We supply laboratories that dose liquids with a hand-held repeating dispenser.
We need a sterile, single-use 10 mL positive-displacement syringe tip for it, with a piston that touches the liquid.

1. Five million a year, cheap enough to throw away. We mould medical plastics; we have no hand assembly and no bonding or welding line.
2. The dispenser pushes the piston in 1 mm steps. One step gives 200 µL ±2%; 50 mm gives 10 mL ±0.7%. Priming takes another 4 mm; keep at least 2 mm in reserve. Piston speed is up to 20 mm/s filling and 15 mm/s dosing.
3. It handles water, ethanol and thick liquids at 15 to 40 °C, without leaking at 1 bar. No lubricant or release agent.
4. At most 0.25 mL stays behind after emptying.
5. Dry sliding force is 2 to 10 N, and the piston stays where it is left.
6. It survives 60 N on the piston, 3 bar inside, and 3 N sideways at the outlet.
7. It reaches the floor of a 1.5 mL tube: 40 mm deep, 9 mm at the mouth, narrowing over the last 17 mm to 3 mm.
8. The user can read the filling in 2 mL steps.
9. Dispenser socket: flange 24 mm across and 4 mm high, held from below by two hooks. Seven evenly spaced pointed noses outside a 21.7 mm ring turn it into place. On top are 14 even code places with 0.8 mm steps, provisionally raised at 0 (over a gap), 2, 4, 7, 9 and 11, anticlockwise.
10. Piston carrier: the head ends 14 mm above the flange when empty. It has a 5 mm neck, three 7 mm collars, a cross boss joining the upper two, and a 7 mm top collar with a conical underside.
11. The dispenser's centring sleeve enters the mouth by 6 mm; it is 16.1 mm outside and 14.8 mm inside.
12. It is sterilised by radiation or gas in a sealed pack with 160 mm of room. Mass at most 8 g.

## Design

**What the dispenser already decides**

A 1 mm step must give 200 µL, so the bore needs an area of 200 mm². That is a diameter of 15.96 mm. Fifty millimetres then displace 10.003 mL. The stroke adds up from the empty end: 2.3 mm reserve, 50 mm dosing and 4 mm priming, 56.3 mm in all.

The worst push is 60 N. On 200 mm² that equals 3 bar, so a hard push against a blocked outlet and the proof pressure are one load case. The other push case is the piston landing on the barrel's floor.

**Two pieces and no separate seal**

The obvious layout has three pieces: barrel, rod and a rubber stopper. The stopper needs its own mould and feed, adds a third material to the sample, and normally wants a lubricant, which is forbidden. I mould the seal as a lip on the piston instead. Two pieces remain, and one push joins them.

The barrel is translucent medical PP, so the filling shows through it. The piston is HDPE, which is softer and slides on PP without oil. Both suit water and ethanol. HDPE would not stand steam, but the brief asks only for radiation or gas. For radiation the PP must be a stabilised grade.

**A bore without draft**

A moulded bore normally tapers. Even 0.05° a side changes the diameter by 0.09 mm over 50 mm, and the step dose by 1.1% from one end to the other. That takes up a good part of the dose tolerance and nearly half the seal's interference. So the running bore is parallel, and the price is a polished core and a harder strip from it.

The bore must also be held to ±0.03 mm. That alone moves the dose by 0.4% (2 × 0.03 / 15.96).

The running bore ends 113 mm above the outlet. With the piston fully raised, the back of its plate is at 104.3 mm, so the lip never leaves the parallel part. Above it a 3 mm transition opens to 16.2 mm, then to 16.4 mm near the mouth. This takes the 16.1 mm sleeve, and lets the 16.15 mm lip enter unsqueezed.

**A lip that seals but still slides**

The lip is 0.19 mm larger than the bore. A solid rim with that interference would hardly give, and would stretch the tube that sets the dose. I therefore hang the lip on a 0.65 mm web behind a groove and taper it to about 0.3 mm at the sealing crest. Hoop strain is 0.19 / 16.15 = 1.2%, about 12 MPa at a modulus of 1,000 MPa; HDPE yields near 26 MPa.

The lip opens toward the liquid, so dosing pressure spreads it. Suction works against it: a full vacuum on a lip 1.35 mm long and 50 mm round pulls with less than 7 N, against the 37 × 0.4 = 15 N that storage leaves. I estimate that the lip presses the wall with 37 N at rest. At a friction of 0.2 this gives 7.4 N, less on the way out and more on the way in, where friction spreads the lip: about 6 N and 9 N.

**The last quarter millilitre**

The lip's end stands 0.5 mm below the plate's face. A gutter 0.6 mm deep round the barrel's floor takes it, so the plate lands first and the lip stays just clear, by about 0.06 mm at the gutter's rounded corner. Four channels, 0.8 mm wide and 0.3 mm high, join the lip's groove to the nozzle when the plate is down.

With a flat plate, about 0.28 mL would stay behind, over the limit. A tapered displacer 17 mm long on the plate fills part of the nozzle and brings this to 0.22 mL. It leaves a ring gap of 0.4 mm a side. At the displacer's tip that is 2.8 mm² of passage, against 0.64 mm² at the outlet.

**Nozzle and outlet**

The nozzle is 45 mm long, 5 mm more than the tube is deep. It is 1.8 mm across at the end, 3.1 mm at 4 mm up and 5.4 mm at the root, so it clears the tube's cone.

The outlet is 0.9 mm. Filling at 20 mm/s drives water through it at 20 × (15.96 / 0.9)² = 6.3 m/s, which takes about 0.26 bar of suction with 1.3 velocity heads lost. A 0.6 mm outlet would need five times that, more than the atmosphere can supply.

**A light rod that passes the sleeve**

Rod and disc must go through a 14.8 mm sleeve, so both are 14.6 mm. A solid rod of that size would weigh about 12 g by itself. Four ribs, 1.2 mm thick at the centre, use about 30 mm². As a strut pinned at both ends, over the 94.5 mm from plate to head end, that cross would bow sideways near 290 N; the thinner head lowers this, but leaves it well above the push. A round rod of equal area would manage about 80 N, little above the 60 N push.

The ribs draw in to 12 mm at the plate, so they don't stiffen the lip's web. An upper disc carries the head's force into them. The head follows the carrier and is cored by a 3 mm hole, 15.5 mm deep, which keeps the neck's wall near 1 mm.

**Moulding five million of each**

Both pieces are injection moulded in multi-cavity tools.

- **Barrel:** a straight pull without slides. It parts at the flange's rim, so no seam runs along tube or nozzle. The tube walls are 0.7 to 0.9 mm, and at least 0.63 mm under the ticks. A groove 2 mm deep cores the flange from below. Two opposed recesses keep the gate stubs off the socket. The noses narrow upward and the code pads have ramps, so both draw. The six ticks are 0.1 mm deep with 35° ramps, to strip from the cavity.
- **Piston:** two slides form ribs and collars, but one unsplit ring forms the seal, so no seam crosses it. The mould parts on the lip's end face. Ribs and disc are 0.55 mm a side smaller than the ring and pass through it. The 0.1 mm lead-in below the crest comes free because 2% shrinkage draws the lip in by 0.16 mm.

Nothing is bought in except resin and packs.

**Assembly**

Mould both pieces and let them finish shrinking. Hold the barrel under its flange. Feed the piston in, displacer first, and press it to the floor. Test for leaks, seal, sterilise, and store until the lip has relaxed. The piston is packed home; drawn out, it would not fit the pack.

**Check against the brief**

1. Trade: met with two moulded pieces and one push. Volume and cost: not costed; cavities and cycle times must be worked out before moulds are ordered.
2. Stroke: met, 56.3 mm with 2.3 mm in reserve. Dose: 10.003 mL and 200 µL nominal; accuracy to be tested by weighing. The bore's tolerance (0.4%) and PP's growth from 20 to 40 °C (about 0.5%) together exceed 0.7%, so the buyer must say at what temperature the limit holds, and the bore be sized for it. Air left in the 0.22 mL dead space halves at 1 bar and holds back 0.11 mL until the pressure falls, so small doses of thick liquid are the risk: that is over half of a 200 µL step. How to drive this air out, or how long to wait after a step, must be worked out before release.
3. Liquids and temperature: suitable by material, with no lubricant. The speed that thick liquids allow: to be tested. Leakage at 1 bar: to be tested, also after storage, since the lip relaxes.
4. Left behind: met, 0.22 mL.
5. Sliding force: not shown; I expect 2.4 to 5.6 N after storage, to be tested. At a friction of 0.28 I expect 14 N inward until the HDPE relaxes, which would miss. Packed tips are therefore stored for some weeks before release: HDPE then keeps about 40% of its first stress, which leaves 14 × 0.4 = 5.6 N inward and, at a friction of 0.2, 6 × 0.4 = 2.4 N outward. That is near the lower limit, and a bore 0.03 mm wide brings it to 2.4 × 0.16 / 0.19 = 2.0 N, which leaves nothing for the lip's own tolerance. The lip's free size must therefore go up, and before the piston's production mould is ordered, stored trial pieces must both slide at 2 to 10 N and hold 1 bar. Staying put: met, about 2 N after storage against a piston of about 3 g.
6. Strength: the neck carries 60 / 12.9 = 4.7 MPa. The tube under the lowest tick carries 0.3 × 7.98 / 0.63 = 3.8 MPa at 3 bar. The nozzle's worst section, its root, carries 135 / 13.5 = 10 MPa at 3 N, which the 0.5 mm radius raises to about 18 MPa. At 60 N the flange carries an estimated 11 MPa and the gutter's corner 17 MPa, against 32 MPa for PP; to be tested.
7. Reach: met, 45 mm.
8. Scale: six ticks 10 mm apart, from 0 to 10 mL. How well they read without ink: to be tested.
9. Socket: met to the sizes given. The code pattern must be confirmed before its insert is cut.
10. Carrier: met, 14 mm. Outside the dispenser the bare head bends at about 19 N sideways.
11. Sleeve: met, about 0.1 mm a side inside and out.
12. Pack and mass: met, 142.5 mm and about 7 g. Sterilising: suitable by material; the cycle must be validated in the sealed pack.

Two more points stay open. Nothing stops the piston from being pulled right out by hand, which spills the liquid; the buyer must say whether it needs a catch. And the engraved ticks and the parallel bore must prove in a trial mould that they strip cleanly without release agent. The model doesn't yet include anything that the trials of lip and ticks may change.

design.py (build123d, millimetres) builds the pieces and their assembly, and ends with product, the parts list, where each made piece names the folder of its shop programs. Its other words: bodies: what moves as one, the first standing still; joints: a tree, each at 0 in the pose drawn; holds_by: the pair that keeps a setting, or hand, or load; stops: copies that meet at the end of a range; order: each copy with the way it comes from, and how far; show: about six seconds of the product at work; stands: false if it is held, hung or bolted down; comes_out: pulls right out; part_of: the larger machine; yearly: how many are made in a year; spec: the ratings, loads, sizes and flows of such a product.

FILE: design.py
"""Positive displacement dispenser tip, 10 mL: a PP barrel and a PE piston."""
from math import cos, degrees, pi, radians, sin, tan

from build123d import *


# Both pieces are drawn along z with the piston home; z = 0 is the outlet.
DRAFT, EDGE_R, SMALL_R, FINE_R = 1, 0.5, 0.3, 0.2
SLOPE = tan(radians(DRAFT))

# Barrel: nozzle and tube
END_D, END_L = 1.8, 4
NOZZLE_D, NOZZLE_ROOT_D, NOZZLE_L = 3.1, 5.4, 45
TUBE_D, TUBE_TOP_D, SHOULDER_RISE = 17.4, 17.8, 0.2
OUTLET_D, NOZZLE_BORE, THROAT_D = 0.9, 1.7, 3.3
FLOOR_Z = 46.5  # inner face of the shoulder, which stops the piston and carries the nozzle
GUTTER_W, GUTTER_H = 0.5, 0.6  # takes the lip's end when the piston is home
BORE = 15.96  # 200 mm2, without draft so that all doses are equal
BORE_TOP_Z, TRANSITION_L = 113, 3  # leads the lip into the running bore
CENTRING_D, MOUTH_D, MOUTH_CHAMFER = 16.2, 16.4, 0.3  # takes the dispenser's centring sleeve, 16.1 x 14.8

FLANGE_D, FLANGE_Z, FLANGE_H = 24, 124.5, 4
NOSES, NOSE_BASE, NOSE_TOP = 7, 8.4, 0.2  # pointed, so that the guides slide off and turn the code to the sensors
CODE_D, CODE_STEP, CODE_W, CODE_ANGLE = 21.7, 0.8, 4.4, 60  # pads that press the sensors
CODE_RAISED = (0, 2, 4, 7, 9, 11)
SLEEVE_D, SLEEVE_H = 18.2, 0.3  # mouth sleeve
GROOVE_W, GROOVE_H = 1.1, 2  # cores the flange out from below
GATE_RECESS_W, GATE_RECESS_DEPTH = 2, 0.4  # keeps the stubs of two opposed gates off the socket
FLANGE_TOP_Z = FLANGE_Z + FLANGE_H
RIM_Z = FLANGE_Z + EDGE_R

# Piston: displacer, plate and rod
DISPLACER_L, DISPLACER_GAP = 17, 0.4  # cuts the nozzle's dead volume and carries the melt to the plate
PLATE_D, PLATE_T, FACE_RISE = 15.7, 1.5, 0.1
DRAIN_W, DRAIN_H = 0.8, 0.3  # channels under the ribs keep the lip's groove open to the nozzle
LIP_D, LIP_T = 16.15, 0.25  # free size; it springs in by 0.19 and seals on the bore
LIP_DROP, LIP_LEAD, LIP_LAND = 0.5, 0.1, 0.05  # the lead-in keeps the seam on the lip's end off the bore
LIP_GROOVE_D, LIP_GROOVE_W, LIP_GROOVE_H = 14.5, 1, 0.85  # leaves the web on which the lip springs
ROD_D = 14.6  # ribs and upper disc pass through the dispenser's centring sleeve
RIBS, RIB_T, RIB_FOOT_D, RIB_FOOT_H = 4, 1.2, 12, 3  # the ribs draw in at the plate and leave the lip free
DISC_Z, DISC_T = 125.5, 1.2  # upper disc
TIP_Z = FLOOR_Z - DISPLACER_L
LIP_Z = FLOOR_Z - LIP_DROP
CREST_Z = LIP_Z + LIP_LEAD
BACK_Z = FLOOR_Z + PLATE_T

LENGTH, NECK_D, COLLAR_D, COLLAR_T = 142.5, 5, 7, 1.5
COLLAR_ZS = (130, 133.4, 136.9)
TOP_COLLAR_T, TOP_CONE_H = 1, 1.1
BOSS_D, BOSS_L = 2.6, 6.6  # bridges the two middle collars
HOLLOW_D, HOLLOW_L = 3, 15.5  # cores the head out from its end

# Barrel's graduation: 2 mL a division, read at the lip's edge; the ticks grow with the volume
TICKS, TICK_Z, TICK_PITCH, TICK_TURN = 6, 48.3, 10, -100
TICK_DEPTH, TICK_RAMP = 0.1, 35
TICK_L, TICK_L_STEP, TICK_W, TICK_W_STEP = 2, 0.5, 0.6, 0.1
TICK_ZS = [TICK_Z + i * TICK_PITCH for i in range(TICKS)]

TILT = 45
PRIME, STEP = 4, 1  # set by the dispenser
RESERVE = TICK_Z - LIP_Z
PRIMED = TICK_ZS[-1] - LIP_Z
FILL = PRIMED + PRIME
PULL_OUT = FLANGE_TOP_Z - TIP_Z
INSERT = LENGTH - FLANGE_Z
FILL_SPEED, DOSE_SPEED = 20, 15  # of the piston, mm/s
PULL_N, PUSH_N, BREAKAWAY = 2.4, 3.6, 1.3  # after storage, which leaves 40% of a fresh lip's 6 and 9 N; friction spreads the lip on the way in
OUTLET_LOSS = 1.3  # velocity heads that water loses in the nozzle


def nozzle_bore(z):
    """Inside radius of the nozzle's long cone at height z."""
    return (NOZZLE_BORE + (THROAT_D - NOZZLE_BORE) * (z - END_L) / (FLOOR_Z - END_L)) / 2


def tube_radius(z):
    """Outside radius of the tube at height z."""
    return (TUBE_D + (TUBE_TOP_D - TUBE_D) * (z - NOZZLE_L) / (FLANGE_Z - NOZZLE_L)) / 2


def corners(sketch, *points):
    return [sketch.vertices().sort_by_distance((*point, 0))[0] for point in points]


def make_barrel():
    recess_z = FLANGE_TOP_Z - CODE_STEP
    mouth_z = recess_z + SLEEVE_H
    groove_r, groove_z = TUBE_TOP_D / 2 + GROOVE_W, FLANGE_Z + GROOVE_H
    root, shoulder = (NOZZLE_ROOT_D / 2, NOZZLE_L), (TUBE_D / 2, NOZZLE_L + SHOULDER_RISE)
    gutter_r, gutter_z = BORE / 2 - GUTTER_W, FLOOR_Z - GUTTER_H
    gutter = [(BORE / 2, gutter_z), (gutter_r, gutter_z), (gutter_r - FINE_R, FLOOR_Z)]
    throat = (THROAT_D / 2, FLOOR_Z)
    groove = [(TUBE_TOP_D / 2, groove_z), (groove_r, groove_z)]

    # one alignment nose, narrowing upward
    with BuildPart() as nose:
        with BuildSketch(Plane.YZ) as rim:
            Polygon((CODE_D / 2, FLANGE_Z), (FLANGE_D / 2, FLANGE_Z),
                    (FLANGE_D / 2 - FLANGE_H * SLOPE, FLANGE_TOP_Z), (CODE_D / 2, FLANGE_TOP_Z), align=None)
            fillet(rim.vertices().sort_by(Axis.X)[-2:], SMALL_R)
        revolve(axis=Axis.Z)
        with BuildSketch(Plane.XZ):
            Polygon((0, FLANGE_Z), (NOSE_BASE / 2, FLANGE_Z), (NOSE_BASE / 2, RIM_Z),
                    (NOSE_TOP / 2, FLANGE_TOP_Z), (0, FLANGE_TOP_Z), align=None)
            mirror(about=Plane.YZ)
        extrude(amount=-FLANGE_D, mode=Mode.INTERSECT)

    # one raised code pad with rounded ramps
    with BuildPart() as pad:
        with BuildSketch(Plane.XZ) as ramp:
            with Locations((0, recess_z + CODE_STEP / 2)):
                Trapezoid(CODE_W, CODE_STEP, CODE_ANGLE)
            fillet(ramp.vertices().group_by(Axis.Y)[-1], EDGE_R)
        extrude(amount=FLANGE_D)
        with BuildSketch(Plane.XY.offset(FLANGE_Z)):
            Circle(CODE_D / 2)
            Circle(TUBE_TOP_D / 2, mode=Mode.SUBTRACT)
        extrude(amount=2 * FLANGE_H, mode=Mode.INTERSECT)

    with BuildPart() as barrel:
        # the wall: up the outside, over the flange and down the bore
        with BuildSketch(Plane.XZ) as wall:
            Polygon((OUTLET_D / 2, 0), (END_D / 2, 0), (NOZZLE_D / 2, END_L), root, shoulder,
                    *groove, (groove_r + GROOVE_H * SLOPE, FLANGE_Z),
                    (CODE_D / 2 + FLANGE_H * SLOPE, FLANGE_Z), (CODE_D / 2, recess_z),
                    (SLEEVE_D / 2, recess_z), (SLEEVE_D / 2, mouth_z),
                    (MOUTH_D / 2 + MOUTH_CHAMFER, mouth_z), (MOUTH_D / 2, mouth_z - 2 * MOUTH_CHAMFER),
                    (CENTRING_D / 2, BORE_TOP_Z + TRANSITION_L), (BORE / 2, BORE_TOP_Z),
                    *gutter, throat, (NOZZLE_BORE / 2, END_L), align=None)
            fillet(corners(wall, root, shoulder, throat), EDGE_R)
            fillet(corners(wall, *groove), SMALL_R)
            fillet(corners(wall, *gutter), FINE_R)
        revolve(axis=Axis.Z)
        with PolarLocations(0, NOSES):
            add(nose.part)
        with Locations(*[Rot(Z=place * 180 / NOSES) for place in CODE_RAISED]):
            add(pad.part)
        # gate recesses
        with BuildSketch(Plane.XY.offset(FLANGE_Z)):
            with PolarLocations(FLANGE_D / 2, 2):
                Rectangle(2 * GATE_RECESS_DEPTH, GATE_RECESS_W)
        extrude(amount=FLANGE_H, mode=Mode.SUBTRACT)
        # ticks
        for i, z in enumerate(TICK_ZS):
            arc = degrees((TICK_L + i * TICK_L_STEP) / tube_radius(z))
            with BuildSketch(Plane.XZ.rotated((0, 0, TICK_TURN - arc / 2))):
                with Locations((tube_radius(z), z)):
                    Trapezoid(TICK_W + i * TICK_W_STEP + 2 * TICK_DEPTH / tan(radians(TICK_RAMP)), 2 * TICK_DEPTH, TICK_RAMP, rotation=90)
            revolve(axis=Axis.Z, revolution_arc=arc, mode=Mode.SUBTRACT)
    return barrel.part


def make_piston():
    tip, root = [(nozzle_bore(z) - DISPLACER_GAP, z) for z in (TIP_Z, FLOOR_Z)]
    groove_r, groove_z = LIP_GROOVE_D / 2, FLOOR_Z + LIP_GROOVE_H
    groove = [(groove_r - LIP_GROOVE_W, groove_z), (groove_r, groove_z)]
    rim, neck = (ROD_D / 2, DISC_Z + DISC_T), (NECK_D / 2, DISC_Z + DISC_T + FACE_RISE)
    hollow = (HOLLOW_D / 2 - HOLLOW_L * SLOPE, LENGTH - HOLLOW_L)

    # the cross of ribs, drawn in at its foot
    with BuildPart() as ribs:
        with BuildSketch(Plane.XY.offset(BACK_Z)) as cross:
            with PolarLocations(0, RIBS):
                Trapezoid(RIB_T, ROD_D / 2, 90 - DRAFT, align=(Align.CENTER, Align.MIN))
            fillet(cross.vertices(), SMALL_R)
        extrude(amount=DISC_Z - BACK_Z)
        with BuildSketch(Plane.XZ):
            Polygon((RIB_FOOT_D / 2, BACK_Z), (PLATE_D / 2, BACK_Z), (PLATE_D / 2, BACK_Z + RIB_FOOT_H), align=None)
        revolve(axis=Axis.Z, mode=Mode.SUBTRACT)

    with BuildPart() as piston:
        # displacer, and the plate with its flared lip
        with BuildSketch(Plane.XZ) as plate:
            Polygon((0, TIP_Z), tip, root, (groove_r - LIP_GROOVE_W - FINE_R, FLOOR_Z), *groove,
                    (LIP_D / 2 - LIP_T, LIP_Z), (LIP_D / 2 - LIP_LEAD, LIP_Z),
                    (LIP_D / 2, CREST_Z), (LIP_D / 2, CREST_Z + LIP_LAND),
                    (PLATE_D / 2, BACK_Z), (0, BACK_Z + FACE_RISE), align=None)
            fillet(corners(plate, root), EDGE_R)
            fillet(corners(plate, *groove), SMALL_R)
            fillet(corners(plate, tip), FINE_R)
        revolve(axis=Axis.Z)
        # drain channels
        with BuildSketch(Plane.XY.offset(FLOOR_Z)):
            with PolarLocations((THROAT_D / 2 + groove_r) / 2, RIBS):
                SlotOverall(groove_r - THROAT_D / 2 - FINE_R, DRAIN_W)
        extrude(amount=DRAIN_H, mode=Mode.SUBTRACT)
        # rod
        add(ribs.part)
        # upper disc, and the head with its collars
        with BuildSketch(Plane.XZ) as head:
            Polygon((0, DISC_Z - FACE_RISE), (ROD_D / 2, DISC_Z), rim, neck,
                    (NECK_D / 2, LENGTH - TOP_COLLAR_T - TOP_CONE_H), (COLLAR_D / 2, LENGTH - TOP_COLLAR_T),
                    (COLLAR_D / 2, LENGTH), (0, LENGTH), align=None)
            with Locations(*[((NECK_D + COLLAR_D) / 4, z + COLLAR_T / 2) for z in COLLAR_ZS]):
                Trapezoid(COLLAR_T, (COLLAR_D - NECK_D) / 2, 90 - DRAFT, rotation=-90)
            fillet(head.vertices().filter_by_position(Axis.X, COLLAR_D / 2 - SMALL_R, COLLAR_D / 2 + SMALL_R), SMALL_R)
            fillet(corners(head, rim, neck), EDGE_R)
        revolve(axis=Axis.Z)
        # cross boss
        with BuildSketch(Plane.YZ):
            with Locations((0, (COLLAR_ZS[1] + COLLAR_T + COLLAR_ZS[2]) / 2)):
                Circle(BOSS_D / 2)
        extrude(amount=BOSS_L / 2, both=True)
        # the head's hollow
        with BuildSketch(Plane.XZ) as hole:
            Polygon((0, LENGTH), (0, LENGTH - HOLLOW_L), hollow, (HOLLOW_D / 2, LENGTH), align=None)
            fillet(corners(hole, hollow), EDGE_R)
        revolve(axis=Axis.Z, mode=Mode.SUBTRACT)
    return piston.part


AXIS = [sin(radians(TILT)), 0, cos(radians(TILT))]


def on_axis(z):
    return [z * AXIS[0], 0, z * AXIS[2] + END_D / 2 * AXIS[0]]


def water_drag(speed):
    """Newtons on the piston that drive water through the outlet, at a piston speed in mm/s."""
    jet = speed / 1000 * (BORE / OUTLET_D) ** 2
    return OUTLET_LOSS * 1000 * jet ** 2 / 2 * pi * (BORE / 2000) ** 2


def piston_act(name, start, end, last=None):
    """A move of the piston by its head: the lip breaks away and slides against the water; last is the force on a stop."""
    give, lip, speed, drag = (0.2, PULL_N, FILL_SPEED, "suction") if end > start else (-0.2, PUSH_N, DOSE_SPEED, "back pressure")
    breakaway, running = [round(friction + water_drag(speed), 1) for friction in (BREAKAWAY * lip, lip)]
    return {"act": name, "joint": "stroke", "from": start, "to": end, "grip": "Piston-1", "at": on_axis(LENGTH - TOP_COLLAR_T),
            "hold": "Barrel-1", "by": [["Piston-1", "Barrel-1"], drag], "source": "worked",
            "curve": [[start, 0], [start + give, breakaway], [start + 2 * give, running], [end - give, running], [end, last or running]]}


if __name__ == "__main__":
    pose = Location(on_axis(0), (0, TILT, 0))
    assembly = Compound(children=[
        pose * make_barrel(),  # Barrel-1
        pose * make_piston(),  # Piston-1
    ])

product = {
    "name": "Positive displacement dispenser tip, 10 mL",
    "yearly": 5000000,
    "pieces": {
        "Barrel": {"folder": "barrel", "material": "PP medical", "finish": "translucent white plastic"},
        "Piston": {"folder": "piston", "material": "HDPE", "finish": "#c8c5c6 plastic"},
    },
    "bodies": {"barrel": ["Barrel-1"], "piston": ["Piston-1"]},
    # The dispenser ends the upward stroke at FILL; out of it, the piston pulls right out. The lip's friction holds it.
    # The piston can also be twisted in the bore, which does nothing
    "joints": [{"name": "stroke", "type": "slide", "on": "barrel", "moves": "piston", "at": on_axis(FLOOR_Z), "axis": AXIS,
                "range": [0, PULL_OUT], "comes_out": True, "holds_by": ["Piston-1", "Barrel-1"]}],
    "stops": [{"joint": "stroke", "at": 0, "between": ["Piston-1", "Barrel-1"]}],
    "order": [{"put": ["Barrel-1"]}, {"put": ["Piston-1"], "from": AXIS, "travel": PULL_OUT}],
    "show": [{"move": {"stroke": FILL}, "seconds": FILL / FILL_SPEED}, {"move": {"stroke": PRIMED}, "seconds": PRIME / DOSE_SPEED},
             *[{"move": {"stroke": PRIMED - i * TICK_PITCH}, "seconds": TICK_PITCH / DOSE_SPEED} for i in range(1, TICKS)],
             {"move": {"stroke": 0}, "seconds": RESERVE / DOSE_SPEED}],
    "stands": False,
    "part_of": "repeating dispenser",
    "spec": {
        "grams": 7, "bar": 1, "range_c": [15, 40],
        "wetted": ["Barrel-1", "Piston-1"], "meets": ["water", "ethanol"],
        "mates": [],
        # 1 bar is the working pressure with thick liquid; 60 N is a hand's full push on the piston.
        "loads": [{"in": "Barrel-1", "bar": 1}, {"joint": "stroke", "newtons": 60}],
        # Liquid goes in and out by the one outlet; "out" is the room under the raised piston
        "flows": [{"of": "water", "bar": 1, "in": on_axis(END_L / 4), "out": on_axis(FLOOR_Z + STEP),
                   "open": {"stroke": FILL}, "bore": 0.8}],
        # The hand works the dispenser's levers, and these move the head and free the flange; forces are those at the tip
        "acts": [
            {"act": "insert into dispenser", "mate": "repeating dispenser", "from": 0, "to": INSERT, "grip": "Barrel-1",
             "at": on_axis(BORE_TOP_Z), "hold": "dispenser", "by": ["latches of the dispenser"], "source": "estimated",
             "curve": [[0, 0], [INSERT - 6, 2], [INSERT - 2, 15], [INSERT - 1, 8], [INSERT, 15]]},
            piston_act("syringe plunger fill", 0, FILL),
            piston_act("syringe plunger prime", FILL, PRIMED),
            piston_act("syringe plunger dispense 200 uL", PRIMED, PRIMED - STEP),
            piston_act("syringe plunger empty", RESERVE, 0, last=20),
            {"act": "eject from dispenser", "mate": "repeating dispenser", "from": INSERT, "to": 0, "grip": "Barrel-1",
             "at": on_axis(BORE_TOP_Z), "hold": "dispenser", "by": ["sprung abutment of the dispenser"], "source": "estimated",
             "curve": [[INSERT, -5], [INSERT - 1, -0.1], [0, -0.1]]},
        ],
    },
}
